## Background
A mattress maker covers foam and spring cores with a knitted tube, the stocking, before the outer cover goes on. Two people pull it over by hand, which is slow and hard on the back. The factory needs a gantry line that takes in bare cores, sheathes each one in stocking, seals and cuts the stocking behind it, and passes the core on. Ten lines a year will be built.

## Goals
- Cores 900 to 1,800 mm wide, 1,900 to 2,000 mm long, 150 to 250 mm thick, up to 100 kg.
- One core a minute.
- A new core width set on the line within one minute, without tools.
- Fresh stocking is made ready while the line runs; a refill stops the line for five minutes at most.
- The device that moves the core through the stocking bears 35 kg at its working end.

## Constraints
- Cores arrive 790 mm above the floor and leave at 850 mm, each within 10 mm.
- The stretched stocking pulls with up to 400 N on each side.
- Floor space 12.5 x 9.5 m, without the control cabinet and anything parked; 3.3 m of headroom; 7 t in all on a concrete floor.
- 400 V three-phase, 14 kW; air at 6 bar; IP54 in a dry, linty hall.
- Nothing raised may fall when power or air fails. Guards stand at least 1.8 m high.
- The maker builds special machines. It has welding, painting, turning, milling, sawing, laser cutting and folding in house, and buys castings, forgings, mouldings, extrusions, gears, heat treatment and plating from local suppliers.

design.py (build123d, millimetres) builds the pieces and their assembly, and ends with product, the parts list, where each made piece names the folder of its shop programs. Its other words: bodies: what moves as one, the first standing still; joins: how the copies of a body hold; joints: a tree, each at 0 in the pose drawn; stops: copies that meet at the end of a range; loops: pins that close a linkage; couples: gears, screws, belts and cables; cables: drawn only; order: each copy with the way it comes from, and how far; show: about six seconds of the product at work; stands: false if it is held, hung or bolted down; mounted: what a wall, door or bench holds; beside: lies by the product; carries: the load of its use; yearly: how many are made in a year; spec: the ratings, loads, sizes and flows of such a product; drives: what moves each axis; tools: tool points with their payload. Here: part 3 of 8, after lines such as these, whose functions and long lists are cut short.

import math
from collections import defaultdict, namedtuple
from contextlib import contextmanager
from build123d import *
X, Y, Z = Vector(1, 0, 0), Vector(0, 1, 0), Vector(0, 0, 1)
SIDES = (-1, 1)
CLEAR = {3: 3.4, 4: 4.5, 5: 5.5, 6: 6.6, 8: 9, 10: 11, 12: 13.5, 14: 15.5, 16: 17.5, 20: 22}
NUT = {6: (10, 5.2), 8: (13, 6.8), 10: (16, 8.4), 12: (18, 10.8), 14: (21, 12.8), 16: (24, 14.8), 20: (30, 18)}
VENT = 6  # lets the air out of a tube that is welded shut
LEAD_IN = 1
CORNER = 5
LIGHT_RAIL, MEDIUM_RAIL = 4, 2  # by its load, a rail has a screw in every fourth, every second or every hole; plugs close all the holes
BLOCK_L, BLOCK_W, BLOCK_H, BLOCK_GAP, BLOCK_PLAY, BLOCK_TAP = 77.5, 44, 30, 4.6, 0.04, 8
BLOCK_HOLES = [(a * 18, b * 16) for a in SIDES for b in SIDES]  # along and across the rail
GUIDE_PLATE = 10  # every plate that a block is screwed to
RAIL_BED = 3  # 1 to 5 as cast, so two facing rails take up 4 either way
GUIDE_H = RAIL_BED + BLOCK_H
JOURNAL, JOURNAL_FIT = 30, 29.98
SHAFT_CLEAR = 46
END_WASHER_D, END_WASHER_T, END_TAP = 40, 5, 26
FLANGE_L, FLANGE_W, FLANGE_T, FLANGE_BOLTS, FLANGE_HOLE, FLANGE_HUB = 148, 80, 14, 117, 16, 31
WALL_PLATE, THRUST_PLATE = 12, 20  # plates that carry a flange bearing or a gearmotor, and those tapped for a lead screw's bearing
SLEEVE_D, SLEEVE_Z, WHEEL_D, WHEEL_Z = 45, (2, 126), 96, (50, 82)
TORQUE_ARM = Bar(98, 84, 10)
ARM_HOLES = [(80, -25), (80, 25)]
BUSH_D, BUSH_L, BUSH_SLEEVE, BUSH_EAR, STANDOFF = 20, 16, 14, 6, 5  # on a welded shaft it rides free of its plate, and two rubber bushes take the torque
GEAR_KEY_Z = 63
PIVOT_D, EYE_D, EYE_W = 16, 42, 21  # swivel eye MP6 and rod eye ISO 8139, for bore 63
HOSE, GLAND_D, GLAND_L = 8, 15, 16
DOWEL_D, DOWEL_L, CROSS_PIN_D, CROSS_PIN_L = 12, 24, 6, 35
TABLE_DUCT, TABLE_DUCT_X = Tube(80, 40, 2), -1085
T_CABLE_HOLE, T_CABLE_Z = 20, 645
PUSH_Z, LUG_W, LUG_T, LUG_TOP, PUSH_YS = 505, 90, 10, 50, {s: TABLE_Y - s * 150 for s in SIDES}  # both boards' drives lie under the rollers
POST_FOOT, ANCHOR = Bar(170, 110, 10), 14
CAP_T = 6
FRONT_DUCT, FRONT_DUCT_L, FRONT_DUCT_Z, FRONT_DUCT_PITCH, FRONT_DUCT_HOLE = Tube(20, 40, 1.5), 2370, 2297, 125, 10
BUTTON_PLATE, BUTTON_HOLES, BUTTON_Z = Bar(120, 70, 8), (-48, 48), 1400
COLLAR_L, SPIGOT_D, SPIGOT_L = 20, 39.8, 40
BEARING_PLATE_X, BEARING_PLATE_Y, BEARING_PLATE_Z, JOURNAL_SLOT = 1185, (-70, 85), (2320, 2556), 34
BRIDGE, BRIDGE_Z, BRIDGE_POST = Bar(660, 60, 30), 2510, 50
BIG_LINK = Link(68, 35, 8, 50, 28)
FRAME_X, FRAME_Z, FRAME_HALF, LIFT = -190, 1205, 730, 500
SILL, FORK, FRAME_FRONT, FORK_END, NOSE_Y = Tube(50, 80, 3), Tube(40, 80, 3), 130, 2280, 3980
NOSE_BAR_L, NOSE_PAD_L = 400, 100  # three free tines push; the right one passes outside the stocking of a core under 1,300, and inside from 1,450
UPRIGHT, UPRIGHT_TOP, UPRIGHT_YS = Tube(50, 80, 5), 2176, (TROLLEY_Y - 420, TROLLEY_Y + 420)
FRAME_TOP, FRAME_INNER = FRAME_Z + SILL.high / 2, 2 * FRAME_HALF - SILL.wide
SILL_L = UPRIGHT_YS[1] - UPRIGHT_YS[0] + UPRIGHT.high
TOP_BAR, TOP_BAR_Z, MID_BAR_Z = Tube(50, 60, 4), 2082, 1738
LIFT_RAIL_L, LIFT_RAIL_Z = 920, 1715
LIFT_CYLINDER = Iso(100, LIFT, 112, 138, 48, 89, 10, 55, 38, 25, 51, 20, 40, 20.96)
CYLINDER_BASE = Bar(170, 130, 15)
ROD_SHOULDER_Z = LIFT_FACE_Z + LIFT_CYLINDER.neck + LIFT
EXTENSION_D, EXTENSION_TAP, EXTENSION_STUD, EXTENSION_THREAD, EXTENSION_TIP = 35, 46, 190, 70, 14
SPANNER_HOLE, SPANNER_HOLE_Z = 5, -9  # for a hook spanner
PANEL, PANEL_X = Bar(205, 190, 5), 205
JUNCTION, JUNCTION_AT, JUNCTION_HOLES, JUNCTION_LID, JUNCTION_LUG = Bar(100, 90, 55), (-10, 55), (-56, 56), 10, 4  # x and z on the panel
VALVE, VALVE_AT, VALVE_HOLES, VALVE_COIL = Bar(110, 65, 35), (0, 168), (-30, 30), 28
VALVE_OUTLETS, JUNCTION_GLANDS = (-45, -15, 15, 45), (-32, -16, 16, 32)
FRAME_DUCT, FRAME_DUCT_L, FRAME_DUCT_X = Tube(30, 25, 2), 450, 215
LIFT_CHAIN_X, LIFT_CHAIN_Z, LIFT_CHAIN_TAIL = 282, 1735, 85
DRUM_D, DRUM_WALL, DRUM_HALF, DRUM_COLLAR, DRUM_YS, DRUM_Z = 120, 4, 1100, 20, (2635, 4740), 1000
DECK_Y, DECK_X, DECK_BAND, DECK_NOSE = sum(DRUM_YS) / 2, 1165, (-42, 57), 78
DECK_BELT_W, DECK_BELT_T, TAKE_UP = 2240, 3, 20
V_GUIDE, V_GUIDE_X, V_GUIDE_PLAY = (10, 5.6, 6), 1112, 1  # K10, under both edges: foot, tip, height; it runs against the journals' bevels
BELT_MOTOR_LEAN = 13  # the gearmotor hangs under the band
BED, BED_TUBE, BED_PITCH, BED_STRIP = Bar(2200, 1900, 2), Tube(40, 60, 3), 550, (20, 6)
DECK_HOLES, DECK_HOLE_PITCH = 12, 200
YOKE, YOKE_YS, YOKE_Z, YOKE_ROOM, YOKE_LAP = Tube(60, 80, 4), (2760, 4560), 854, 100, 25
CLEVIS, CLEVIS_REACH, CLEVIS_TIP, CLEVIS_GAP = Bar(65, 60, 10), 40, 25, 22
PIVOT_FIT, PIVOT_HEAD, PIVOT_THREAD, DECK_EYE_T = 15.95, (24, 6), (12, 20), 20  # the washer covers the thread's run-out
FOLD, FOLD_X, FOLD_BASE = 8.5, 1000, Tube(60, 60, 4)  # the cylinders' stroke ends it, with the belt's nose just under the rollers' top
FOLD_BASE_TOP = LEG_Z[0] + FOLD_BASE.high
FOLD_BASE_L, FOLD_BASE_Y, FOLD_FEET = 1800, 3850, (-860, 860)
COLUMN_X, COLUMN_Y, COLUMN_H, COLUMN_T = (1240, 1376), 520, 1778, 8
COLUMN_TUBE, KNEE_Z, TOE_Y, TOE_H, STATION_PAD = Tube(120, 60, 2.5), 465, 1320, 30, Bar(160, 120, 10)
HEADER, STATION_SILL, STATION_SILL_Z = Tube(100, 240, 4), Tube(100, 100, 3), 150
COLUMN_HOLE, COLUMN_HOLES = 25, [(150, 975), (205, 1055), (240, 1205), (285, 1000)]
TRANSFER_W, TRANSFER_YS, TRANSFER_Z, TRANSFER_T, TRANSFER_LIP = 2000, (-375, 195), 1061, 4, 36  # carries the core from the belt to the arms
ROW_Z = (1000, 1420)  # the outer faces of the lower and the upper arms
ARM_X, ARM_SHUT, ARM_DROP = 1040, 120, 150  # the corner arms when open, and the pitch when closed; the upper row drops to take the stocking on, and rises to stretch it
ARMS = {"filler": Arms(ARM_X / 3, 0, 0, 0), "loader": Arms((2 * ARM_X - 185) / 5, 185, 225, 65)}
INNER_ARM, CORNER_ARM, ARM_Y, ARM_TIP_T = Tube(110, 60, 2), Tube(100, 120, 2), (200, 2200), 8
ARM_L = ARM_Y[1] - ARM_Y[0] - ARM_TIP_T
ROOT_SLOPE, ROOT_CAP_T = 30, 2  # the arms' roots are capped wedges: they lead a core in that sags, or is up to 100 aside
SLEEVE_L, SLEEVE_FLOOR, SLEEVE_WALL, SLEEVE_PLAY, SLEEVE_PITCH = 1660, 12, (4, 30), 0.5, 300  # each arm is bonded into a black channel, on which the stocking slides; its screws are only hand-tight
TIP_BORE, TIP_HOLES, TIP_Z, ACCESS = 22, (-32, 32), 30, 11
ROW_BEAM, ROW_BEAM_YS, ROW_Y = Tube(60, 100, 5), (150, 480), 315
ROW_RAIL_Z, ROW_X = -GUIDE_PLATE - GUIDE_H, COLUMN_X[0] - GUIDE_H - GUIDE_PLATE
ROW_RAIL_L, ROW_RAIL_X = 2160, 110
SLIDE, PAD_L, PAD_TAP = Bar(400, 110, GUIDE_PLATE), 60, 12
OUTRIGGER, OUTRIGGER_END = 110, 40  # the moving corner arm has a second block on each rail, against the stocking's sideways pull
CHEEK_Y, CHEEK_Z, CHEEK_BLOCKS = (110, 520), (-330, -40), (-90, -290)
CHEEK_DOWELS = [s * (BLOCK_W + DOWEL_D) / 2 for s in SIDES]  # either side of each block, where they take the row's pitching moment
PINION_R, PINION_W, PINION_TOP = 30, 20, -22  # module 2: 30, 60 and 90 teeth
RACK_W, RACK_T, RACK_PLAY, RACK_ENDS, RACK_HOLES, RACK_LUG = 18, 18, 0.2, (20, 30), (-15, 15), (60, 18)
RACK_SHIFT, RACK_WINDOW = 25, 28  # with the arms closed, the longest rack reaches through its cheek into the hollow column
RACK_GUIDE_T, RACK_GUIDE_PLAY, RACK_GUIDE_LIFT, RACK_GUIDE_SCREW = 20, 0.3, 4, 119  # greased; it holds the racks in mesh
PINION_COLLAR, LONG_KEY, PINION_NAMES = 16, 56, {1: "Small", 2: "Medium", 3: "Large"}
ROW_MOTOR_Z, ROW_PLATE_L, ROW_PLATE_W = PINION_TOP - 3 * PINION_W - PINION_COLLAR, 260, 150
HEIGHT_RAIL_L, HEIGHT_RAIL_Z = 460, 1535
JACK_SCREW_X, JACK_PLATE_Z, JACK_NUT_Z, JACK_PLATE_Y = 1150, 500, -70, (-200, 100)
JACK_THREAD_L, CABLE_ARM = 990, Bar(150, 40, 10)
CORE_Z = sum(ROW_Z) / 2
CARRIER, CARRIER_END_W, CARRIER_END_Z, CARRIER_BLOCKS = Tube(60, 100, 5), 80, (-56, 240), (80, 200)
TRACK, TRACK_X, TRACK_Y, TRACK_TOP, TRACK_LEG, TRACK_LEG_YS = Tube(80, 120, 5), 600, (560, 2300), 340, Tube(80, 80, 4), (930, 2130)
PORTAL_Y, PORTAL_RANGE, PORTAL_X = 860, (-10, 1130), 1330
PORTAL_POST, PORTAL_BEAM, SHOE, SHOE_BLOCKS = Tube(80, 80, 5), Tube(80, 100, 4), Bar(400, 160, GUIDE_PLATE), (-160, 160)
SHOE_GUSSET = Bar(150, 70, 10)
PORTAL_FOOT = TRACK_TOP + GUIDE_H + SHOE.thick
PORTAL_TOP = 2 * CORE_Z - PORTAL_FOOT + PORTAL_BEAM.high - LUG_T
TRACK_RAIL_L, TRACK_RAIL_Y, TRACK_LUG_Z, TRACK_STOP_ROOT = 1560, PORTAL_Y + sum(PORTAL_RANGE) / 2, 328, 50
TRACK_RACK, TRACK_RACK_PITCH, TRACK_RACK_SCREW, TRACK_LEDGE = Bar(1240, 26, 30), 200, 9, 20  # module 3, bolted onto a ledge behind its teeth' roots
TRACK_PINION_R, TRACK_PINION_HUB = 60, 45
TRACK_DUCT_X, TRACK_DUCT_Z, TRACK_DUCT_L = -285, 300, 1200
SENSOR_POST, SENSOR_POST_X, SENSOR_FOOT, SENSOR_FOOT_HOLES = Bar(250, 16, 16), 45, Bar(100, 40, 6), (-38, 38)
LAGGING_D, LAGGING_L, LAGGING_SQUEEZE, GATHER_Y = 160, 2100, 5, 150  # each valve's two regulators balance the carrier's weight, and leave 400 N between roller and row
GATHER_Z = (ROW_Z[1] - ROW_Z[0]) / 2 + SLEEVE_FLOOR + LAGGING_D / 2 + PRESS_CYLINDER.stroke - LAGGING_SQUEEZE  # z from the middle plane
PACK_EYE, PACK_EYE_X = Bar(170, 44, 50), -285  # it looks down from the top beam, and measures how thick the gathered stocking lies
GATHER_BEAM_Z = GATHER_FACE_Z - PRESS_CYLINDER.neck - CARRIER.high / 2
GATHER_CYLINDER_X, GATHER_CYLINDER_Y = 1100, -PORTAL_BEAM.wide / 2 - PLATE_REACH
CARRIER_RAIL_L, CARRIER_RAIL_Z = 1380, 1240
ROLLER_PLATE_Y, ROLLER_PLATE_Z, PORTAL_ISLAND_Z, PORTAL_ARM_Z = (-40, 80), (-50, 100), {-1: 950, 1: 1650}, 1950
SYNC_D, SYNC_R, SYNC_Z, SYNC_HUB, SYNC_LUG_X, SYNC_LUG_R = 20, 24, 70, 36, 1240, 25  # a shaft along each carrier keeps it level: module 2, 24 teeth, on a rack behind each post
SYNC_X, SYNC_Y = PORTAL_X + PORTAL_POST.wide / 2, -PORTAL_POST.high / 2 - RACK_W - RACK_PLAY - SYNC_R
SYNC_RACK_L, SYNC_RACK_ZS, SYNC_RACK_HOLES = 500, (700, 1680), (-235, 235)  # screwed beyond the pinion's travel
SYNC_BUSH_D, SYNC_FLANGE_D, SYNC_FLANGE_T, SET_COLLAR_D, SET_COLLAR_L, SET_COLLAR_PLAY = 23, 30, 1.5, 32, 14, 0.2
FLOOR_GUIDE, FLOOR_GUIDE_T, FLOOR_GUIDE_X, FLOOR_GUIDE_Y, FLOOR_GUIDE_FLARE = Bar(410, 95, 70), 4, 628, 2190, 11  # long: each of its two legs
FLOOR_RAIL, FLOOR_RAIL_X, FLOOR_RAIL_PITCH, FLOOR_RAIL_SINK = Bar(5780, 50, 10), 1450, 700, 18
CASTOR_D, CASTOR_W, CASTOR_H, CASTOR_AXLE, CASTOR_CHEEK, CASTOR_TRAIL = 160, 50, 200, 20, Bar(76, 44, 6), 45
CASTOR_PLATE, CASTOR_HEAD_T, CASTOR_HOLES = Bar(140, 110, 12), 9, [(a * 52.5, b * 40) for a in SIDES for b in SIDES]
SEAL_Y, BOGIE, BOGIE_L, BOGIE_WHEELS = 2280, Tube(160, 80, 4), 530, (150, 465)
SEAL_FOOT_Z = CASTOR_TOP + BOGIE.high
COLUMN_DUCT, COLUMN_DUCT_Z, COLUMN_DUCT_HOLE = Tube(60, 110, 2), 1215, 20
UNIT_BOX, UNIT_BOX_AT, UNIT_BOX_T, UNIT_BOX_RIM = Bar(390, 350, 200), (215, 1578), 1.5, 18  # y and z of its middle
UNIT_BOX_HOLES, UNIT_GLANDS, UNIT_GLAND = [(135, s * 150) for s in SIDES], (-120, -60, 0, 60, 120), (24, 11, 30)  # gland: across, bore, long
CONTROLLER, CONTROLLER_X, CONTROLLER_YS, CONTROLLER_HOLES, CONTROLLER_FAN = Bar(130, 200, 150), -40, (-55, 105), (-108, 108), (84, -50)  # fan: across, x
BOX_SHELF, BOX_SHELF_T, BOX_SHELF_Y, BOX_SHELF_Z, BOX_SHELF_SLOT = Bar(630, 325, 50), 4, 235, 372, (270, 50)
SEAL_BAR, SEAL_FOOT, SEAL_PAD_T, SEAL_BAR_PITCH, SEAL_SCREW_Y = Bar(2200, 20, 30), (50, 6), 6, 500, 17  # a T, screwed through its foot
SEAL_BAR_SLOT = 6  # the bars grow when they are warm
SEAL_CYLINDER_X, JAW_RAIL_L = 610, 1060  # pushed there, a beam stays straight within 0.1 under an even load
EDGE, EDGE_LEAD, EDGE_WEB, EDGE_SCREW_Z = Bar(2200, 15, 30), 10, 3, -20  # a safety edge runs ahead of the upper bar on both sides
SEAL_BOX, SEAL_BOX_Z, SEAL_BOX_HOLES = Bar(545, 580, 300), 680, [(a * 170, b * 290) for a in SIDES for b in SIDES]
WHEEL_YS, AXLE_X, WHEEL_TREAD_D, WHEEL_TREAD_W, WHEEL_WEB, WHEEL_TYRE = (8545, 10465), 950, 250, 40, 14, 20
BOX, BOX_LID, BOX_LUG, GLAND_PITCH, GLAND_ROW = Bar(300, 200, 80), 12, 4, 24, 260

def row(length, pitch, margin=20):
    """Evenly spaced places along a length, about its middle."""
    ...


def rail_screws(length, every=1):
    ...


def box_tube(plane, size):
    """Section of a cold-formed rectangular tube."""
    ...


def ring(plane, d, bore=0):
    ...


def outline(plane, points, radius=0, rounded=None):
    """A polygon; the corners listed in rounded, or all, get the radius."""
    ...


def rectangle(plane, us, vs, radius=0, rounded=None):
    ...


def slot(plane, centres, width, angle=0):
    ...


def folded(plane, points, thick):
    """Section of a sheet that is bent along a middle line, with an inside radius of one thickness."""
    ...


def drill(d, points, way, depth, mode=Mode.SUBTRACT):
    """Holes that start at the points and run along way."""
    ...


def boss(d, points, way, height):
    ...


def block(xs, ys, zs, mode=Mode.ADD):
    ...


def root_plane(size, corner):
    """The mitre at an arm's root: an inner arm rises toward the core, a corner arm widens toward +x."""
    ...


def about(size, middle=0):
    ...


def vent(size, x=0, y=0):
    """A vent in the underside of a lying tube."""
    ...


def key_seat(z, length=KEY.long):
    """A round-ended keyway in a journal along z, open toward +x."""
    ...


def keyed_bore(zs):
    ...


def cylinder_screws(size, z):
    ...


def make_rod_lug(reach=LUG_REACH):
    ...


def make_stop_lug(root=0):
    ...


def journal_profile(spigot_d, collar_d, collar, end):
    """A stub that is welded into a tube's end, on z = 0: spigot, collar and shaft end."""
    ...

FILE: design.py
# ---------------------------------------------------------------- hanging frame
def make_frame_sill():
    with BuildPart() as sill:
        extrude(box_tube(Plane.XZ, SILL), SILL_L / 2, both=True)
    return sill.part


def make_fork(start, end):
    """Lies along y, where it is welded."""
    with BuildPart() as fork:
        extrude(box_tube(Plane.XZ.offset(-end), FORK), end - start)
        vent(FORK, y=(start + end) / 2)
    return fork.part


def make_frame_fork():
    return make_fork(FRAME_FRONT, NOSE_Y - SILL.wide)


def make_nose_tine():
    return make_fork(FORK_END, NOSE_Y - SILL.wide)


def make_nose_bar(length=NOSE_BAR_L):
    with BuildPart() as bar:
        extrude(box_tube(Plane.YZ, SILL), length / 2, both=True)
    return bar.part


def frame_duct_screws():
    return [FRAME_DUCT_X + x for x in row(FRAME_DUCT_L, 360)]


def make_frame_bar():
    with BuildPart() as bar:
        extrude(box_tube(Plane.YZ, SILL), FRAME_INNER / 2, both=True)
        drill(3, [(x - FRAME_X, 0, SILL.high / 2) for x in frame_duct_screws()], -Z, SILL.wall)
    return bar.part


def make_fork_bar():
    with BuildPart() as bar:
        extrude(box_tube(Plane.YZ, SILL), FRAME_HALF + SILL.wide / 2, both=True)
        vent(SILL)
    return bar.part


def make_frame_duct():
    with BuildPart() as duct:
        extrude(box_tube(Plane.YZ, FRAME_DUCT), FRAME_DUCT_L / 2, both=True)
        drill(FRONT_DUCT_HOLE, [(x - FRAME_DUCT_X, 0, FRAME_DUCT.high / 2) for x in frame_duct_screws()], -Z, FRAME_DUCT.wall)
        drill(CLEAR[3], [(x - FRAME_DUCT_X, 0, -FRAME_DUCT.high / 2) for x in frame_duct_screws()], Z, FRAME_DUCT.wall)
    return duct.part


def make_upright():
    with BuildPart() as upright:
        extrude(box_tube(Plane.XY, UPRIGHT), UPRIGHT_TOP - FRAME_TOP)
        drill(5, [(UPRIGHT.wide / 2, 0, LIFT_RAIL_Z - FRAME_TOP + z) for z in rail_screws(LIFT_RAIL_L, MEDIUM_RAIL)], -X, UPRIGHT.wall)
    return upright.part


def make_top_bar():
    with BuildPart() as bar:
        extrude(box_tube(Plane.YZ, TOP_BAR), FRAME_INNER / 2, both=True)
        drill(4, [(LIFT_CHAIN_X - FRAME_X + s * BIG_LINK.wide / 4, TOP_BAR.wide / 2, 0) for s in SIDES], -Y, TOP_BAR.wall)
    return bar.part


def make_mid_bar():
    with BuildPart() as bar:
        extrude(box_tube(Plane.XZ, TOP_BAR), SILL_L / 2 - UPRIGHT.high, both=True)
        vent(TOP_BAR)
    return bar.part


def make_cylinder_base():
    with BuildPart() as base:
        extrude(rectangle(Plane.XY, about(CYLINDER_BASE.long), about(CYLINDER_BASE.wide), CORNER), CYLINDER_BASE.thick)
        drill(LIFT_CYLINDER.collar + 0.5, [(0, 0, 0)], Z, CYLINDER_BASE.thick)
        drill(CLEAR[10], cylinder_screws(LIFT_CYLINDER, 0), Z, CYLINDER_BASE.thick)
    return base.part


def make_rod_extension():
    """Screws onto the M20 x 1.5 rod end; its shoulder, on z = 0, bears under the bridge."""
    r, low = EXTENSION_D / 2, ROD_SHOULDER_Z - BRIDGE_Z
    points = [(0, low), (r, low), (r, 0), (10, 0), (10, EXTENSION_THREAD), (EXTENSION_TIP / 2, EXTENSION_THREAD + 3), (EXTENSION_TIP / 2, EXTENSION_STUD - LEAD_IN), (EXTENSION_TIP / 2 - LEAD_IN, EXTENSION_STUD), (0, EXTENSION_STUD)]
    with BuildPart() as extension:
        revolve(outline(Plane.XZ, points), Axis.Z)
        drill(LIFT_CYLINDER.thread, [(0, 0, low)], Z, EXTENSION_TAP)
        drill(SPANNER_HOLE, [(0, r, SPANNER_HOLE_Z)], -Y, SPANNER_HOLE)
    return extension.part


def panel_screws():
    return [(VALVE_AT[0] + x, VALVE_AT[1]) for x in VALVE_HOLES] + [(JUNCTION_AT[0] + x, JUNCTION_AT[1]) for x in JUNCTION_HOLES]


def make_valve_panel():
    with BuildPart() as panel:
        extrude(rectangle(Plane.XZ.offset(-PANEL.thick / 2), about(PANEL.wide), (0, PANEL.long), CORNER, (2, 3)), PANEL.thick / 2, both=True)
        drill(5, [(x, 0, z) for x, z in panel_screws()], Y, PANEL.thick)
    return panel.part


def make_junction_box():
    """Its back lies on z = 0."""
    with BuildPart() as box:
        extrude(rectangle(Plane.XY, about(JUNCTION.long), about(JUNCTION.wide), CORNER), JUNCTION.thick - JUNCTION_LID)
        extrude(rectangle(Plane.XY.offset(JUNCTION.thick - JUNCTION_LID), about(JUNCTION.long + 2), about(JUNCTION.wide + 2), CORNER), JUNCTION_LID)
        block(about(JUNCTION.long + 24), about(14), (0, JUNCTION_LUG))
        drill(CLEAR[5], [(x, 0, 0) for x in JUNCTION_HOLES], Z, JUNCTION_LUG)
        for side in SIDES:
            boss(GLAND_D, [(side * JUNCTION.long / 2, y, JUNCTION.thick / 2) for y in JUNCTION_GLANDS], side * X, GLAND_L)
    return box.part


def make_valve():
    with BuildPart() as valve:
        block(about(VALVE.long), about(VALVE.wide), (0, VALVE.thick))
        block(about(VALVE.long + 2 * VALVE_COIL), about(VALVE_COIL), (3, VALVE.thick - 3))
        boss(GLAND_D, [(x, VALVE.wide / 2, VALVE.thick / 2) for x in VALVE_OUTLETS], Y, GLAND_L)
        boss(GLAND_D, [(x, -VALVE.wide / 2, VALVE.thick / 2) for x in VALVE_HOLES], -Y, GLAND_L / 2)  # silencers
        boss(GLAND_D, [(0, 0, VALVE.thick)], Z, GLAND_L)
        drill(CLEAR[5], [(x, 0, 0) for x in VALVE_HOLES], Z, VALVE.thick)
    return valve.part


# ---------------------------------------------------------------- folding belt
def make_fold_runner():
    with BuildPart() as runner:
        extrude(box_tube(Plane.XZ, FOLD_BASE), FOLD_BASE_L / 2, both=True)
        drill(CLEAR[12], [(0, y, -FOLD_BASE.high / 2) for y in FOLD_FEET], Z, FOLD_BASE.wall)
    return runner.part


def make_fold_cross_tube():
    with BuildPart() as tube:
        extrude(box_tube(Plane.YZ, FOLD_BASE), FOLD_X - FOLD_BASE.wide / 2, both=True)
        vent(FOLD_BASE)
    return tube.part


def make_fold_leg():
    with BuildPart() as leg:
        extrude(box_tube(Plane.XY, FOLD_BASE), YOKE_Z - CLEVIS_REACH - CAP_T - FOLD_BASE_TOP)
        drill(VENT, [(0, FOLD_BASE.high / 2, FOLD_BASE.high)], -Y, FOLD_BASE.wall)
    return leg.part


def make_fold_leg_cap():
    with BuildPart() as cap:
        extrude(rectangle(Plane.XY, about(FOLD_BASE.wide), about(FOLD_BASE.high), 2), -CAP_T)
    return cap.part


def make_clevis_lug(thick=CLEVIS.thick):
    """Origin on its pin, which lies along x; it stands on z = -CLEVIS_REACH."""
    with BuildPart() as lug:
        extrude(outline(Plane.YZ, [(-CLEVIS.wide / 2, -CLEVIS_REACH), (CLEVIS.wide / 2, -CLEVIS_REACH), (CLEVIS_TIP, CLEVIS_TIP), (-CLEVIS_TIP, CLEVIS_TIP)], 4 * CORNER, (2, 3)), thick / 2, both=True)
        drill(PIVOT_D, [(-thick / 2, 0, 0)], X, thick)
    return lug.part


def make_deck_eye():
    return make_clevis_lug(DECK_EYE_T)

def pivot_grip():
    return CLEVIS_GAP + 2 * CLEVIS.thick


def make_pivot_pin():
    r, (head, high), (d, threaded) = PIVOT_FIT / 2, PIVOT_HEAD, PIVOT_THREAD
    end = -pivot_grip() - threaded
    with BuildPart() as pin:
        revolve(outline(Plane.XZ, [(0, high), (head / 2, high), (head / 2, 0), (r, 0), (r, -pivot_grip()), (d / 2, -pivot_grip()), (d / 2, end + LEAD_IN), (d / 2 - LEAD_IN, end), (0, end)]), Axis.Z)
        for side in SIDES:
            block(about(head), about(CORNER, side * (NUT[d][0] + CORNER) / 2), (1, high), Mode.SUBTRACT)  # spanner flats
    return pin.part


def drum_seats(end, way):
    """In a deck's side: slots for both journals, open upward (1) or downward (-1), and their bearings' bolt holes; the nose's can be slackened."""
    for y, slack in ((-end, TAKE_UP), (end, 0)):
        extrude(rectangle(Plane.YZ, (y - JOURNAL_SLOT / 2, y + JOURNAL_SLOT / 2 + slack), sorted((-way * JOURNAL_SLOT / 2, way * DRUM_D)), 3 * CORNER), WALL_PLATE, both=True, mode=Mode.SUBTRACT)
    for s in SIDES:
        extrude(slot(Plane.YZ.shift_origin((0, TAKE_UP / 2 - end + s * FLANGE_BOLTS / 2, 0)), TAKE_UP, CLEAR[14]), WALL_PLATE, both=True, mode=Mode.SUBTRACT)
    drill(CLEAR[14], [(-WALL_PLATE / 2, end + s * FLANGE_BOLTS / 2, 0) for s in SIDES], X, WALL_PLATE)


def make_deck_side():
    """A plain band; origin on the drums' level, midway between them."""
    end = (DRUM_YS[1] - DRUM_YS[0]) / 2
    with BuildPart() as side:
        extrude(rectangle(Plane.YZ, about(2 * (end + DECK_NOSE)), DECK_BAND, 2 * CORNER), WALL_PLATE / 2, both=True)
        drum_seats(end, -1)
        drill(DECK_HOLES, [(-WALL_PLATE / 2, y, sum(DECK_BAND) / 2) for y in row(BED.wide - BED_PITCH / 2, DECK_HOLE_PITCH)], X, WALL_PLATE)
    return side.part


def make_yoke_strap():
    with BuildPart() as strap:
        block(about(WALL_PLATE), about(YOKE.wide - 10), (0, DRUM_Z + DECK_BAND[0] + YOKE_LAP - YOKE_Z - YOKE.high / 2))
    return strap.part


def make_torque_lug():
    """Stands on the right band; origin on the drum's axis"""
    holes = [Vector(-WALL_PLATE / 2, v, u).rotate(Axis.X, BELT_MOTOR_LEAN) for u, v in ARM_HOLES]
    with BuildPart() as lug:
        extrude(rectangle(Plane.YZ, about(TORQUE_ARM.wide, (holes[0].Y + holes[1].Y) / 2), (DECK_BAND[1], TORQUE_ARM.long), 2 * CORNER, (2, 3)), WALL_PLATE / 2, both=True)
        drill(10, holes, X, WALL_PLATE)
    return lug.part


def make_bed_tube():
    with BuildPart() as tube:
        extrude(box_tube(Plane.YZ, BED_TUBE), DECK_X, both=True)
        vent(BED_TUBE)
    return tube.part


def make_bed_strip():
    """Lifts the bed, so that the belt's guides pass over the tubes."""
    with BuildPart() as strip:
        block(about(BED.long), about(BED_STRIP[0]), (0, BED_STRIP[1]))
    return strip.part


def make_deck_yoke():
    with BuildPart() as yoke:
        extrude(box_tube(Plane.YZ, YOKE), DECK_X, both=True)
        vent(YOKE)
    return yoke.part


def make_slider_bed():
    with BuildPart() as bed:
        extrude(rectangle(Plane.XY, about(BED.long), about(BED.wide), CORNER), -BED.thick)
    return bed.part


def make_drum_tube(half=DRUM_HALF):
    with BuildPart() as tube:
        extrude(ring(Plane.YZ, DRUM_D, DRUM_D - 2 * DRUM_WALL), half, both=True)
        drill(VENT, [(half - 2 * SPIGOT_L, 0, 0)], Y, DRUM_D / 2)
    return tube.part


def drum_journal_profile(end):
    """Its collar is bevelled to the flank of the belt's guide."""
    foot, tip, high = V_GUIDE
    points, edge, relief = journal_profile(DRUM_D - 2 * DRUM_WALL - 0.2, DRUM_D, DRUM_COLLAR, end), V_GUIDE_X - foot / 2 - V_GUIDE_PLAY - DRUM_HALF, high + 2
    return [*points[:5], (DRUM_D / 2, edge), (DRUM_D / 2 - relief, edge + relief * (foot - tip) / 2 / high), (DRUM_D / 2 - relief, DRUM_COLLAR), *points[6:]]


def make_drum_journal():
    with BuildPart() as journal:
        revolve(outline(Plane.XZ, drum_journal_profile(DECK_X + WALL_PLATE - DRUM_HALF)), Axis.Z)
    return journal.part


def make_drum_drive_journal():
    face = DECK_X + WALL_PLATE + STANDOFF - DRUM_HALF
    with BuildPart() as journal:
        revolve(outline(Plane.XZ, drum_journal_profile(face + SLEEVE_Z[1])), Axis.Z)
        key_seat(face + GEAR_KEY_Z)
        drill(10, [(0, 0, face + SLEEVE_Z[1])], -Z, END_TAP)
    return journal.part


def make_deck_belt(centres=DRUM_YS[1] - DRUM_YS[0]):
    (foot, tip, high), r = V_GUIDE, DRUM_D / 2
    half = [(r + DECK_BELT_T, DECK_BELT_W / 2), (r, DECK_BELT_W / 2), (r, V_GUIDE_X + foot / 2), (r - high, V_GUIDE_X + tip / 2), (r - high, V_GUIDE_X - tip / 2), (r, V_GUIDE_X - foot / 2)]
    section = [*half, *[(y, -z) for y, z in half[::-1]]]
    with BuildPart() as belt:
        for side in SIDES:
            across = Plane((side * centres / 2, 0, 0), x_dir=side * Y, z_dir=side * X)
            extrude(outline(across, section), -centres)
            revolve(outline(across, section), Axis(across.origin, -Z), 180)
    return belt.part


# ---------------------------------------------------------------- stocking stations
def make_column_outer():
    low = STATION_PAD.thick
    with BuildPart() as plate:
        extrude(outline(Plane.YZ, [(0, low), (TOE_Y, low), (TOE_Y, low + TOE_H), (COLUMN_Y, KNEE_Z), (COLUMN_Y, COLUMN_H), (0, COLUMN_H)], 2 * CORNER, (2, 3, 4, 5)), COLUMN_T / 2, both=True)
        drill(COLUMN_HOLE, [(-COLUMN_T / 2, y, z) for y, z in COLUMN_HOLES], X, COLUMN_T)
    return plate.part


def rack_window(side, zs):
    """Lets the longest rack through; zs: the lowest and the highest place of its middle."""
    return rectangle(Plane.YZ, about(RACK_WINDOW, rack_y(3, side)), (zs[0] - RACK_WINDOW / 2, zs[1] + RACK_WINDOW / 2), 2)


def make_column_inner():
    depth = RACK_T / 2 - rack_top(3)
    with BuildPart() as plate:
        extrude(rectangle(Plane.YZ, (0, COLUMN_Y), (STATION_PAD.thick, COLUMN_H), 2 * CORNER, (2, 3)), COLUMN_T / 2, both=True)
        extrude(rack_window(1, about(0, ROW_Z[0] - depth)), COLUMN_T, both=True, mode=Mode.SUBTRACT)
        extrude(rack_window(-1, (ROW_Z[1] + depth - ARM_DROP, ROW_Z[1] + depth)), COLUMN_T, both=True, mode=Mode.SUBTRACT)
        drill(5, [(-COLUMN_T / 2, ROW_Y, HEIGHT_RAIL_Z + z) for z in rail_screws(HEIGHT_RAIL_L)], X, COLUMN_T)
    return plate.part


def make_column_tube(foot=STATION_PAD.thick):
    with BuildPart() as tube:
        extrude(box_tube(Plane.XY, COLUMN_TUBE), COLUMN_H - 2 * CORNER - foot)
    return tube.part


def make_station_pad():
    with BuildPart() as pad:
        extrude(rectangle(Plane.XY, about(STATION_PAD.long), about(STATION_PAD.wide), 2 * CORNER), STATION_PAD.thick)
        drill(ANCHOR, [(0, STATION_PAD.wide / 2 - 20, 0)], Z, STATION_PAD.thick)
    return pad.part


def make_station_header():
    with BuildPart() as header:
        extrude(box_tube(Plane.YZ, HEADER), COLUMN_X[0], both=True)
        vent(HEADER)
    return header.part


def make_station_sill():
    with BuildPart() as sill:
        extrude(box_tube(Plane.YZ, STATION_SILL), COLUMN_X[0], both=True)
        vent(STATION_SILL)
    return sill.part


def make_transfer_tube():
    with BuildPart() as tube:
        extrude(box_tube(Plane.YZ, FOLD_BASE), COLUMN_X[0], both=True)
        vent(FOLD_BASE)
    return tube.part


def transfer_line():
    t = TRANSFER_T / 2
    return [(TRANSFER_YS[0] + t, -TRANSFER_LIP), (TRANSFER_YS[0] + t, -t), (TRANSFER_YS[1], -t)]


def make_transfer_plate():
    with BuildPart() as plate:
        extrude(folded(Plane.XZ, transfer_line(), TRANSFER_T), TRANSFER_W / 2, both=True)
    return plate.part


def make_cable_arm():
    with BuildPart() as arm:
        block((0, CABLE_ARM.long), about(CABLE_ARM.wide), (-CABLE_ARM.thick, 0))
    return arm.part


def make_fixed_pad():
    """Stands in for a rail and its block where nothing slides."""
    with BuildPart() as pad:
        block(about(PAD_L), about(BLOCK_W), (0, BLOCK_H))
        drill(5, [(a, b, BLOCK_H) for a, b in BLOCK_HOLES], -Z, PAD_TAP)
    return pad.part


def make_pad_shim():
    """Picked to fill the gap over its pad."""
    with BuildPart() as shim:
        extrude(rectangle(Plane.XY.offset(BLOCK_H), about(PAD_L), about(BLOCK_W - 1), 2), RAIL_BED)
        drill(CLEAR[5], [(a, b, BLOCK_H) for a, b in BLOCK_HOLES], Z, RAIL_BED)
    return shim.part


def make_jack_plate():
    reach = COLUMN_X[0] - JACK_SCREW_X
    with BuildPart() as plate:
        extrude(rectangle(Plane.XY, about(2 * reach), JACK_PLATE_Y, CORNER), THRUST_PLATE)
        drill(SHAFT_CLEAR, [(0, 0, 0)], Z, THRUST_PLATE)
        drill(14, [(0, s * FLANGE_BOLTS / 2, 0) for s in SIDES], Z, THRUST_PLATE)
        drill(10, [(v, s * u, 0) for u, v in ARM_HOLES for s in SIDES], Z, THRUST_PLATE)
    return plate.part


def make_row_beam():
    with BuildPart() as beam:
        extrude(box_tube(Plane.YZ, ROW_BEAM), ROW_X, both=True)
        drill(5, [(ROW_RAIL_X + x, 0, ROW_BEAM.high / 2) for x in rail_screws(ROW_RAIL_L, MEDIUM_RAIL)], -Z, ROW_BEAM.wall)
        vent(ROW_BEAM)
    return beam.part


def make_row_cheek():
    low, high = CHEEK_Z
    points = [(ROW_Y - BLOCK_W, low), (ROW_Y + BLOCK_W, low), (CHEEK_Y[1], low / 2), (CHEEK_Y[1], high), (CHEEK_Y[0], high), (CHEEK_Y[0], low / 2)]
    with BuildPart() as cheek:
        extrude(outline(Plane.YZ, points, CORNER), GUIDE_PLATE / 2, both=True)
        for side in SIDES:
            extrude(rack_window(side, about(0, rack_top(3) - RACK_T / 2)), GUIDE_PLATE, both=True, mode=Mode.SUBTRACT)
        drill(CLEAR[5], [(-GUIDE_PLATE / 2, ROW_Y + b, z + a) for z in CHEEK_BLOCKS for a, b in BLOCK_HOLES], X, GUIDE_PLATE)
        drill(DOWEL_D, [(-GUIDE_PLATE / 2, ROW_Y + y, z) for z in CHEEK_BLOCKS for y in CHEEK_DOWELS], X, GUIDE_PLATE)
    return cheek.part


def make_row_motor_plate():
    with BuildPart() as plate:
        extrude(rectangle(Plane.XY, about(ROW_PLATE_L), about(ROW_PLATE_W), 2), -WALL_PLATE)
        drill(CLEAR[8], [(s * RACK_GUIDE_SCREW, 0, 0) for s in SIDES], -Z, WALL_PLATE)
        drill(SHAFT_CLEAR, [(0, 0, 0)], -Z, WALL_PLATE)
        drill(10, [(*p, 0) for p in ARM_HOLES], -Z, WALL_PLATE)
    return plate.part


def make_arm_slide():
    with BuildPart() as slide:
        extrude(rectangle(Plane.XY, about(SLIDE.wide), about(SLIDE.long, ROW_Y), CORNER), -SLIDE.thick)
        drill(CLEAR[5], [(a, y + b, 0) for y in ROW_BEAM_YS for a, b in BLOCK_HOLES], -Z, SLIDE.thick)
    return slide.part


def make_corner_slide():
    """Origin between its rails; its second blocks lie toward +x."""
    with BuildPart() as slide:
        extrude(rectangle(Plane.XY, (-SLIDE.wide / 2, OUTRIGGER + OUTRIGGER_END), about(SLIDE.long), CORNER), -SLIDE.thick)
        drill(CLEAR[5], [(x + a, y - ROW_Y + b, 0) for x in (0, OUTRIGGER) for y in ROW_BEAM_YS for a, b in BLOCK_HOLES], -Z, SLIDE.thick)
    return slide.part


def sleeve_screws():
    """As y from the arm's tip."""
    return [y - SLEEVE_L / 2 for y in row(SLEEVE_L, SLEEVE_PITCH, 100)]


def make_arm(size, corner):
    """Origin under its root; four holes let the key through to the block's screws."""
    with BuildPart() as arm:
        extrude(box_tube(Plane((0, 0, size.high / 2), x_dir=X, z_dir=-Y), size), ARM_L, dir=Y)
        split(bisect_by=root_plane(size, corner), keep=Keep.BOTTOM)
        drill(ACCESS, [(a, ROW_BEAM_YS[1] - ARM_Y[0] + b, 0) for a, b in BLOCK_HOLES], Z, size.high)
        if not corner:
            drill(CLEAR[6], [(0, ARM_Y[1] - ARM_Y[0] + y, 0) for y in sleeve_screws()], Z, size.high)
    return arm.part


def make_inner_arm():
    return make_arm(INNER_ARM, False)


def make_corner_arm():
    return make_arm(CORNER_ARM, True)


def make_root_cap(rise, wide):
    """It ends a wall short of the wedge's top, where the weld lies."""
    with BuildPart() as cap:
        extrude(rectangle(Plane.XY, (0, (rise - ROOT_CAP_T) / math.sin(math.radians(ROOT_SLOPE))), about(wide), 2 * ROOT_CAP_T), ROOT_CAP_T)
    return cap.part


def make_inner_cap():
    return make_root_cap(INNER_ARM.high, INNER_ARM.wide)


def make_corner_cap():
    return make_root_cap(CORNER_ARM.wide, CORNER_ARM.high)


def make_arm_tip(size, hole):
    with BuildPart() as tip:
        extrude(rectangle(Plane.XZ, about(size.wide), (0, size.high), 2 * size.wall), ARM_TIP_T)
        drill(TIP_BORE, [(0, 0, TIP_Z)], -Y, ARM_TIP_T)
        drill(hole, [(x, 0, TIP_Z) for x in TIP_HOLES], -Y, ARM_TIP_T)
    return tip.part


def make_inner_tip():
    return make_arm_tip(INNER_ARM, 8)


def make_corner_tip():
    return make_arm_tip(CORNER_ARM, CLEAR[8])


def sleeve_section(size):
    """As x and z, with z = 0 on the arm's outer face."""
    (wall, high), inside = SLEEVE_WALL, size.wide / 2 + SLEEVE_PLAY
    half = [(size.wide / 2 + wall, -SLEEVE_FLOOR), (size.wide / 2 + wall, high), (inside, high), (inside, 0)]
    return [*half, *[(-x, z) for x, z in half[::-1]]]


def make_sleeve(size, screwed):
    """Origin at the arm's tip; both ends are mitred, and lead the stocking on."""
    high, lead = SLEEVE_WALL[1], SLEEVE_WALL[1] + SLEEVE_FLOOR
    with BuildPart() as sleeve:
        extrude(outline(Plane.XZ, sleeve_section(size)), SLEEVE_L)
        extrude(outline(Plane.YZ, [(-SLEEVE_L, high), (lead - SLEEVE_L, -SLEEVE_FLOOR), (-lead, -SLEEVE_FLOOR), (0, high)]), size.wide, both=True, mode=Mode.INTERSECT)
        if screwed:
            drill(6, [(0, y, 0) for y in sleeve_screws()], -Z, SLEEVE_FLOOR)
    return sleeve.part


def make_inner_sleeve():
    return make_sleeve(INNER_ARM, True)


def make_corner_sleeve():
    return make_sleeve(CORNER_ARM, False)


def make_twin_tie():
    with BuildPart() as tie:
        block(about(ARMS["loader"].twin - SLIDE.wide), about(SLIDE.long / 2), (-SLIDE.thick, 0))
    return tie.part


def rack_top(level):
    return PINION_TOP - (level - 1) * PINION_W - (PINION_W - RACK_T) / 2


def rack_y(level, side):
    return ROW_Y + side * (level * PINION_R + RACK_PLAY + RACK_W / 2)


def make_rack_lug(level):
    high = -SLIDE.thick - rack_top(level)
    with BuildPart() as lug:
        block(about(RACK_LUG[0]), about(RACK_LUG[1]), (0, high))
        drill(6, [(x, 0, 0) for x in RACK_HOLES], Z, min(high, 16))
    return lug.part


def make_rack_guide():
    """Origin on the pinions' axis. It hangs from the middle arm's slide, with a step behind each rack, and carries the gearmotor's plate."""
    foot, back = ROW_MOTOR_Z + WALL_PLATE, ROW_PLATE_L / 2
    levels = [-SLIDE.thick, *[PINION_TOP - level * PINION_W + RACK_GUIDE_LIFT for level in (1, 2)], foot]
    steps = [((k + 1) * PINION_R + RACK_PLAY + RACK_W + RACK_GUIDE_PLAY, z) for k in range(3) for z in levels[k:k + 2]]
    with BuildPart() as guide:
        extrude(outline(Plane.YZ, [*steps, (back, foot), (back, -SLIDE.thick)]), RACK_GUIDE_T / 2, both=True)
        drill(8, [(0, RACK_GUIDE_SCREW, foot)], Z, RACK_GUIDE_T)
    return guide.part


def rack_reach(level, station):
    arms = ARMS[station]
    return level * arms.pitch + arms.twin * (level < 3)


def make_rack(level, station="filler"):
    """Origin on its top between its screws, its teeth toward -y; drawn to the pitch line"""
    with BuildPart() as rack:
        block((-rack_reach(level, station) - RACK_ENDS[0], RACK_ENDS[1]), about(RACK_W), (-RACK_T, 0))
        drill(CLEAR[6], [(x, 0, 0) for x in RACK_HOLES], -Z, RACK_T)
    return rack.part


def make_pinion(level):
    """Drawn to the pitch circle"""
    with BuildPart() as pinion:
        boss(2 * level * PINION_R, [(0, 0, 0)], Z, PINION_W)
        keyed_bore((0, PINION_W))
    return pinion.part


def make_pinion_shaft():
    """In the gearmotor's coordinates"""
    r, collar, low, high = JOURNAL_FIT / 2, END_WASHER_D / 2, -PINION_COLLAR - 3 * PINION_W, SLEEVE_Z[1]
    points = [(0, low), (r - LEAD_IN, low), (r, low + LEAD_IN), (r, -PINION_COLLAR), (collar, -PINION_COLLAR), (collar, SLEEVE_Z[0]), (r, SLEEVE_Z[0]), (r, high - LEAD_IN), (r - LEAD_IN, high), (0, high)]
    with BuildPart() as shaft:
        revolve(outline(Plane.XZ, points), Axis.Z)
        key_seat(GEAR_KEY_Z)
        key_seat(-PINION_COLLAR - 1.5 * PINION_W, LONG_KEY)
        drill(10, [(0, 0, high)], -Z, END_TAP)
        drill(10, [(0, 0, low)], Z, END_TAP)
    return shaft.part


# ---------------------------------------------------------------- the loader's portal and the sealing portal
def make_carrier_end():
    with BuildPart() as plate:
        extrude(rectangle(Plane.YZ, about(CARRIER_END_W), CARRIER_END_Z, CORNER), GUIDE_PLATE / 2, both=True)
        drill(CLEAR[5], [(-GUIDE_PLATE / 2, b, z + a) for z in CARRIER_BLOCKS for a, b in BLOCK_HOLES], X, GUIDE_PLATE)
    return plate.part


def make_roller_beam():
    with BuildPart() as beam:
        extrude(box_tube(Plane.YZ, CARRIER), PORTAL_X - GUIDE_H - GUIDE_PLATE, both=True)
        vent(CARRIER)
    return beam.part


def seal_bar_screws():
    return [(x, s * SEAL_SCREW_Y) for x in row(SEAL_BAR.long, SEAL_BAR_PITCH) for s in SIDES]


def edge_screws():
    return row(EDGE.long, SEAL_BAR_PITCH, SEAL_BAR_PITCH / 2)


def make_jaw_beam():
    with BuildPart() as beam:
        extrude(box_tube(Plane.YZ, CARRIER), ROW_X, both=True)
        drill(5, [(x, y, -CARRIER.high / 2) for x, y in seal_bar_screws()], Z, CARRIER.wall + 1)
        for s in SIDES:
            drill(5, [(x, s * CARRIER.wide / 2, EDGE_SCREW_Z) for x in edge_screws()], -s * Y, CARRIER.wall)
    return beam.part


def make_roller_plate():
    """Origin on the roller's axis; its leg reaches along z to the beam."""
    back, (leg, front), (near, far) = CARRIER.wide / 2 - GATHER_Y, ROLLER_PLATE_Y, ROLLER_PLATE_Z
    tip = GATHER_BEAM_Z + CARRIER.high / 2 - GATHER_Z
    with BuildPart() as plate:
        extrude(outline(Plane.YZ, [(back, near), (front, near), (front, far), (leg, far), (leg, tip), (back, tip)], 2 * CORNER, range(5)), WALL_PLATE / 2, both=True)
        extrude(slot(Plane.YZ.shift_origin((0, 0, near)), -2 * near, JOURNAL_SLOT, 90), WALL_PLATE, both=True, mode=Mode.SUBTRACT)
        drill(CLEAR[14], [(-WALL_PLATE / 2, s * FLANGE_BOLTS / 2, 0) for s in SIDES], X, WALL_PLATE)
        drill(10, [(-WALL_PLATE / 2, v, u) for u, v in ARM_HOLES], X, WALL_PLATE)
    return plate.part


def make_pack_eye():
    """Its back lies on z = 0; it looks toward -x."""
    with BuildPart() as eye:
        extrude(rectangle(Plane.XY, about(PACK_EYE.long), about(PACK_EYE.wide), CORNER), PACK_EYE.thick)
        block(about(14), about(BUTTON_PLATE.long - 10), (0, BOX_LUG))
        drill(CLEAR[5], [(0, y, 0) for y in BUTTON_HOLES], Z, BOX_LUG)
        boss(GLAND_D, [(PACK_EYE.long / 2, 0, PACK_EYE.thick / 2)], X, GLAND_L)
        drill(2 * GLAND_D, [(-PACK_EYE.long / 2, 0, PACK_EYE.thick / 2)], X, 2)
    return eye.part


def make_roller_lagging():
    with BuildPart() as lagging:
        extrude(ring(Plane.YZ, LAGGING_D, DRUM_D + 0.1), LAGGING_L / 2, both=True)
    return lagging.part


def make_sync_lug():
    """Origin in the middle of its carrier's beam."""
    back, root, r = -CARRIER.wide / 2, CARRIER.high / 2 - 2 * CARRIER.wall, SYNC_LUG_R
    with BuildPart() as lug:
        extrude(outline(Plane.YZ, [(back, -root), (back, root), (SYNC_Y + r, SYNC_Z + r), (SYNC_Y - r, SYNC_Z + r), (SYNC_Y - r, SYNC_Z - r)], 3 * CORNER, (2, 3, 4)), LUG_T / 2, both=True)
        drill(SYNC_BUSH_D, [(-LUG_T / 2, SYNC_Y, SYNC_Z)], X, LUG_T)
    return lug.part


def make_sync_bush():
    with BuildPart() as bush:
        extrude(ring(Plane.XY, SYNC_BUSH_D + 0.03, SYNC_D + 0.05), -LUG_T)
        extrude(ring(Plane.XY, SYNC_FLANGE_D, SYNC_D + 0.05), SYNC_FLANGE_T)
    return bush.part


def make_sync_shaft():
    with BuildPart() as shaft:
        extrude(ring(Plane.YZ, SYNC_D), SYNC_X + 1.5 * PINION_W, both=True)
        drill(CROSS_PIN_D, [(s * (SYNC_X + PINION_W), -SYNC_D / 2, 0) for s in SIDES], Y, SYNC_D)
    return shaft.part


def make_set_collar():
    with BuildPart() as collar:
        extrude(ring(Plane.XY, SET_COLLAR_D, SYNC_D + 0.02), SET_COLLAR_L / 2, both=True)
        drill(6, [(0, 0, 0)], X, SET_COLLAR_D)
    return collar.part


def make_sync_pinion():
    """Drawn to the pitch circle"""
    with BuildPart() as pinion:
        extrude(ring(Plane.XY, 2 * SYNC_R, SYNC_D + 0.02), PINION_W / 2, both=True)
        extrude(ring(Plane.XY, SYNC_HUB, SYNC_D + 0.02), 1.5 * PINION_W)
        drill(CROSS_PIN_D, [(-SYNC_HUB / 2, 0, PINION_W)], X, SYNC_HUB)
    return pinion.part


def make_sync_rack():
    """Its back lies on z = 0; drawn to the pitch line"""
    with BuildPart() as rack:
        block(about(SYNC_RACK_L), about(PINION_W), (0, RACK_W))
        drill(CLEAR[6], [(x, 0, 0) for x in SYNC_RACK_HOLES], Z, RACK_W)
    return rack.part


def track_rack_screws():
    return [(TRACK_RACK_SCREW, y, 0) for y in row(TRACK_RACK.long, TRACK_RACK_PITCH)]


def make_track_tube():
    """Origin on its top, at the station's y = 0."""
    with BuildPart() as tube:
        extrude(box_tube(Plane((0, TRACK_Y[1], -TRACK.high / 2), x_dir=X, z_dir=-Y), TRACK), TRACK_Y[1] - TRACK_Y[0])
        drill(5, [(0, TRACK_RAIL_Y + y, 0) for y in rail_screws(TRACK_RAIL_L, LIGHT_RAIL)], -Z, TRACK.wall)
    return tube.part


def make_track_cross_tube():
    with BuildPart() as tube:
        extrude(box_tube(Plane.YZ, TRACK), TRACK_X - TRACK.wide / 2, both=True)
        drill(6, [(SENSOR_POST_X + x, 0, TRACK.high / 2) for x in SENSOR_FOOT_HOLES], -Z, TRACK.wall)
        vent(TRACK)
    return tube.part


def make_track_duct():
    """Origin at its front end."""
    with BuildPart() as duct:
        extrude(box_tube(Plane.XZ, TABLE_DUCT), TRACK_DUCT_L)
        drill(T_CABLE_HOLE, [(0, -TABLE_DUCT.high, TABLE_DUCT.high / 2)], -Z, TABLE_DUCT.wall)
    return duct.part


def make_sensor_foot():
    with BuildPart() as foot:
        extrude(rectangle(Plane.XY, about(SENSOR_FOOT.long), about(SENSOR_FOOT.wide), CORNER), SENSOR_FOOT.thick)
        drill(CLEAR[6], [(x, 0, 0) for x in SENSOR_FOOT_HOLES], Z, SENSOR_FOOT.thick)
    return foot.part


def make_sensor_post():
    with BuildPart() as post:
        block(about(SENSOR_POST.wide), about(SENSOR_POST.thick), (0, SENSOR_POST.long))
    return post.part


def make_track_leg():
    with BuildPart() as leg:
        extrude(box_tube(Plane.XY, TRACK_LEG), TRACK_TOP - TRACK.high - POST_FOOT.thick)
        drill(VENT, [(0, TRACK_LEG.high / 2, TRACK_LEG.high)], -Y, TRACK_LEG.wall)
    return leg.part


def make_track_stop():
    return make_stop_lug(TRACK_STOP_ROOT)


def make_rack_ledge():
    with BuildPart() as ledge:
        block((0, TRACK_LEDGE), about(TRACK_RACK.long), (-TRACK_LEDGE, 0))
        drill(6, track_rack_screws(), -Z, TRACK_LEDGE)
    return ledge.part


def make_track_rack():
    """Its back lies on x = 0; drawn to the pitch line"""
    with BuildPart() as rack:
        block((0, TRACK_RACK.wide), about(TRACK_RACK.long), (0, TRACK_RACK.thick))
        drill(CLEAR[6], track_rack_screws(), Z, TRACK_RACK.thick)
    return rack.part


def make_track_pinion():
    """Drawn to the pitch circle"""
    with BuildPart() as pinion:
        boss(2 * TRACK_PINION_R, [(0, 0, 0)], Z, TRACK_RACK.thick)
        boss(TRACK_PINION_HUB, [(0, 0, 0)], Z, 3 * PINION_W)
        keyed_bore((0, 3 * PINION_W))
    return pinion.part


def make_portal_shoe():
    with BuildPart() as shoe:
        extrude(rectangle(Plane.XY, about(SHOE.wide), about(SHOE.long), CORNER), -SHOE.thick)
        drill(CLEAR[5], [(b, y + a, 0) for y in SHOE_BLOCKS for a, b in BLOCK_HOLES], -Z, SHOE.thick)
    return shoe.part


def make_shoe_gusset():
    with BuildPart() as gusset:
        extrude(outline(Plane.YZ, [(0, 0), (SHOE_GUSSET.long, 0), (SHOE_GUSSET.long, SHOE_GUSSET.thick), (SHOE_GUSSET.thick, SHOE_GUSSET.wide), (0, SHOE_GUSSET.wide)]), SHOE_GUSSET.thick / 2, both=True)
    return gusset.part


def make_carrier_lug():
    return make_rod_lug(-GATHER_CYLINDER_Y - CARRIER.wide / 2)


def make_portal_beam():
    with BuildPart() as beam:
        extrude(box_tube(Plane.YZ, PORTAL_BEAM), PORTAL_X, both=True)
        vent(PORTAL_BEAM)
    return beam.part


def make_portal_post():
    with BuildPart() as post:
        extrude(box_tube(Plane.XY.offset(PORTAL_FOOT), PORTAL_POST), PORTAL_TOP - PORTAL_FOOT)
        drill(5, [(PORTAL_POST.wide / 2, 0, CARRIER_RAIL_Z + z) for z in rail_screws(CARRIER_RAIL_L, MEDIUM_RAIL)], -X, PORTAL_POST.wall)
        for s in SIDES:
            drill(6, [(0, s * PORTAL_POST.high / 2, z + a) for z in SYNC_RACK_ZS for a in SYNC_RACK_HOLES], -s * Y, PORTAL_POST.wall)
    return post.part


def floor_guide_line(inward=0):
    """Along the guide and toward the track's middle; inward: a line so far inside its wall."""
    flare, leg = math.radians(FLOOR_GUIDE_FLARE), FLOOR_GUIDE.long
    return [(0, inward), (leg - inward * math.tan(flare / 2), inward), (leg + leg * math.cos(flare) - inward * math.sin(flare), leg * math.sin(flare) + inward * math.cos(flare))]


def make_floor_guide():
    with BuildPart() as guide:
        extrude(folded(Plane.XZ, floor_guide_line(), FLOOR_GUIDE_T), FLOOR_GUIDE.thick / 2, both=True)
    return guide.part


def make_floor_guide_foot():
    start, knee, end = [Vector(*p, -FLOOR_GUIDE_T / 2) for p in floor_guide_line(FLOOR_GUIDE.wide / 2)]
    with BuildPart() as foot:
        extrude(outline(Plane.XY, [*floor_guide_line(-FLOOR_GUIDE_T), *floor_guide_line(FLOOR_GUIDE.wide)[::-1]], 2 * CORNER, (3, 5)), FLOOR_GUIDE_T / 2, both=True)
        drill(ANCHOR, [a + (b - a) * share for a, b in ((start, knee), (knee, end)) for share in (0.25, 0.75)], Z, FLOOR_GUIDE_T)
    return foot.part


def seal_column():
    return rectangle(Plane.YZ, (0, COLUMN_Y), (SEAL_FOOT_Z, COLUMN_H), 2 * CORNER, (2, 3))


def make_seal_column_inner():
    with BuildPart() as plate:
        extrude(seal_column(), COLUMN_T / 2, both=True)
        drill(5, [(-COLUMN_T / 2, ROW_Y, CORE_Z + z) for z in rail_screws(JAW_RAIL_L, LIGHT_RAIL)], X, COLUMN_T)
    return plate.part


def controller_screws():
    """In their box's coordinates."""
    return [(CONTROLLER_X + x, y) for y in CONTROLLER_YS for x in CONTROLLER_HOLES]


def make_seal_column_outer():
    upper = [(UNIT_BOX_AT[0] - x, UNIT_BOX_AT[1] + y) for x, y in UNIT_BOX_HOLES + controller_screws()]
    with BuildPart() as plate:
        extrude(seal_column(), COLUMN_T / 2, both=True)
        drill(8, [(-COLUMN_T / 2, COLUMN_Y / 2 + y, SEAL_BOX_Z + z) for y, z in SEAL_BOX_HOLES], X, COLUMN_T)
        drill(5, [(-COLUMN_T / 2, y, z) for y, z in upper], X, COLUMN_T)
    return plate.part


def make_bogie_beam():
    with BuildPart() as beam:
        extrude(box_tube(Plane.XZ, BOGIE), BOGIE_L / 2, both=True)
    return beam.part

def box_shelf_line():
    t = BOX_SHELF_T / 2
    return [(t - BOX_SHELF.wide, -BOX_SHELF.thick), (t - BOX_SHELF.wide, -t), (0, -t)]


def make_box_shelf():
    """Origin on the column; the slot lets the transformer's cables through."""
    long, wide = BOX_SHELF_SLOT
    with BuildPart() as shelf:
        extrude(folded(Plane.XZ, box_shelf_line(), BOX_SHELF_T), BOX_SHELF.long / 2, both=True)
        extrude(slot(Plane.XY.shift_origin((-SEAL_BOX.thick / 2, COLUMN_Y / 2 - BOX_SHELF_Y, 0)), long - wide, wide, 90), -BOX_SHELF_T, mode=Mode.SUBTRACT)
    return shelf.part


def make_column_duct():
    with BuildPart() as duct:
        extrude(box_tube(Plane.XZ, COLUMN_DUCT), COLUMN_Y / 2, both=True)
        drill(COLUMN_DUCT_HOLE, [(0, UNIT_BOX_AT[0] - COLUMN_Y / 2 + y, COLUMN_DUCT.high / 2) for y in UNIT_GLANDS], -Z, COLUMN_DUCT.high)
    return duct.part


def make_controller_box():
    """Its back lies on z = 0; its front is open inside a rim."""
    (across, bore, long), t = UNIT_GLAND, UNIT_BOX_T
    glands = [(x, t - UNIT_BOX.long / 2, COLUMN_DUCT.wide / 2) for x in UNIT_GLANDS]
    with BuildPart() as box:
        extrude(rectangle(Plane.XY, about(UNIT_BOX.wide), about(UNIT_BOX.long), 2 * t), UNIT_BOX.thick)
        extrude(rectangle(Plane.XY.offset(t), about(UNIT_BOX.wide - 2 * t), about(UNIT_BOX.long - 2 * t), t), UNIT_BOX.thick - 2 * t, mode=Mode.SUBTRACT)
        block(about(UNIT_BOX.wide - 2 * UNIT_BOX_RIM), about(UNIT_BOX.long - 2 * UNIT_BOX_RIM), (t, UNIT_BOX.thick), Mode.SUBTRACT)
        boss(across, glands, -Y, long)
        drill(bore, glands, -Y, long)
        drill(CLEAR[6], [(*p, 0) for p in UNIT_BOX_HOLES + controller_screws()], Z, t)
    return box.part


def make_heat_controller():
    with BuildPart() as unit:
        extrude(rectangle(Plane.XY, about(CONTROLLER.wide), about(CONTROLLER.long), 2 * CORNER), CONTROLLER.thick)
        block(about(2 * CONTROLLER_HOLES[1] + 16), about(30), (0, BOX_LUG))
        drill(CLEAR[6], [(x, 0, 0) for x in CONTROLLER_HOLES], Z, BOX_LUG)
    return unit.part


def make_controller_fan():
    across, x = CONTROLLER_FAN
    with BuildPart() as fan:
        boss(across, [(x, 0, CONTROLLER.thick)], Z, 4 * CORNER)
        fillet(fan.edges().group_by(Axis.Z)[-1], CORNER)
    return fan.part


def make_seal_bar(high=SEAL_BAR.thick):
    """Its foot lies on z = 0; its face is unbroken."""
    with BuildPart() as bar:
        block(about(SEAL_BAR.long), about(SEAL_FOOT[0]), (-SEAL_FOOT[1], 0))
        block(about(SEAL_BAR.long), about(SEAL_BAR.wide), (-high, 0))
        for x, y in seal_bar_screws():
            extrude(slot(Plane.XY.shift_origin((x, y, 0)), SEAL_BAR_SLOT, CLEAR[5]), -SEAL_FOOT[1], mode=Mode.SUBTRACT)
    return bar.part


def make_counter_pad():
    with BuildPart() as pad:
        block(about(SEAL_BAR.long), about(SEAL_BAR.wide), (-SEAL_BAR.thick, SEAL_PAD_T - SEAL_BAR.thick))
        fillet(pad.edges().filter_by(Axis.X).group_by(Axis.Z)[0], 2)
    return pad.part


def edge_tip():
    return -CARRIER.high / 2 - SEAL_BAR.thick - EDGE_LEAD


def make_safety_edge():
    """Its web lies on y = 0; z from the middle of its beam."""
    with BuildPart() as edge:
        block(about(EDGE.long), (0, EDGE.wide), (edge_tip(), edge_tip() + EDGE.thick))
        fillet(edge.edges().filter_by(Axis.X).group_by(Axis.Z)[0], CORNER)
        block(about(EDGE.long), (0, EDGE_WEB), (edge_tip() + EDGE.thick, EDGE_SCREW_Z + 2 * CORNER))
        drill(CLEAR[5], [(x, 0, EDGE_SCREW_Z) for x in edge_screws()], Y, EDGE_WEB)
    return edge.part


# ---------------------------------------------------------------- castors, floor rails and screwed joints
def make_castor_fork(trail=0):
    """Origin on the floor, under the middle of its plate; it rolls along x. With a trail it swivels."""
    top, gap, r = CASTOR_H - CASTOR_HEAD_T, CASTOR_W + CASTOR_CHEEK.thick, CASTOR_CHEEK.wide / 2
    cheek = [(-CASTOR_CHEEK.long / 2, top), (trail - r, CASTOR_D / 2 - r), (trail + r, CASTOR_D / 2 - r), (CASTOR_CHEEK.long / 2, top)]
    with BuildPart() as fork:
        extrude(rectangle(Plane.XY.offset(top), about(CASTOR_PLATE.long), about(CASTOR_PLATE.wide), 2 * CORNER), CASTOR_HEAD_T)
        for s in SIDES:
            extrude(outline(Plane.XZ.offset(s * gap / 2), cheek, 2 * CORNER, (1, 2)), s * CASTOR_CHEEK.thick)
        extrude(ring(Plane.XZ.shift_origin((trail, 0, CASTOR_D / 2)), CASTOR_AXLE), gap / 2 + 2 * CASTOR_CHEEK.thick, both=True)
        if trail:
            boss(CASTOR_PLATE.wide - CORNER, [(0, 0, top)], -Z, 3 * CORNER)
        drill(CLEAR[10], [(*p, top) for p in CASTOR_HOLES], Z, CASTOR_HEAD_T)
    return fork.part


def make_castor_wheel(trail=0):
    plane = Plane.XZ.shift_origin((trail, 0, CASTOR_D / 2))
    with BuildPart() as wheel:
        extrude(ring(plane, CASTOR_D, CASTOR_D - 2 * WHEEL_TYRE), CASTOR_W / 2, both=True)
        extrude(ring(plane, CASTOR_D - WHEEL_TYRE, 2 * CASTOR_AXLE), WHEEL_WEB / 2, both=True)
        extrude(ring(plane, 3 * CASTOR_AXLE, CASTOR_AXLE + 0.08), (CASTOR_W + CASTOR_CHEEK.thick) / 2 - 0.1, both=True)
    return wheel.part


def make_castor_plate():
    with BuildPart() as plate:
        extrude(rectangle(Plane.XY, about(CASTOR_PLATE.long), about(CASTOR_PLATE.wide), 2 * CORNER), CASTOR_PLATE.thick)
        drill(10, [(*p, 0) for p in CASTOR_HOLES], Z, CASTOR_PLATE.thick)
    return plate.part


def make_floor_rail():
    with BuildPart() as rail:
        block(about(FLOOR_RAIL.long), about(FLOOR_RAIL.wide), (0, FLOOR_RAIL.thick))
        with Locations(*[(x, 0, FLOOR_RAIL.thick) for x in row(FLOOR_RAIL.long, FLOOR_RAIL_PITCH, 200)]):
            CounterSinkHole(CLEAR[8] / 2, FLOOR_RAIL_SINK / 2, FLOOR_RAIL.thick, 90)
    return rail.part
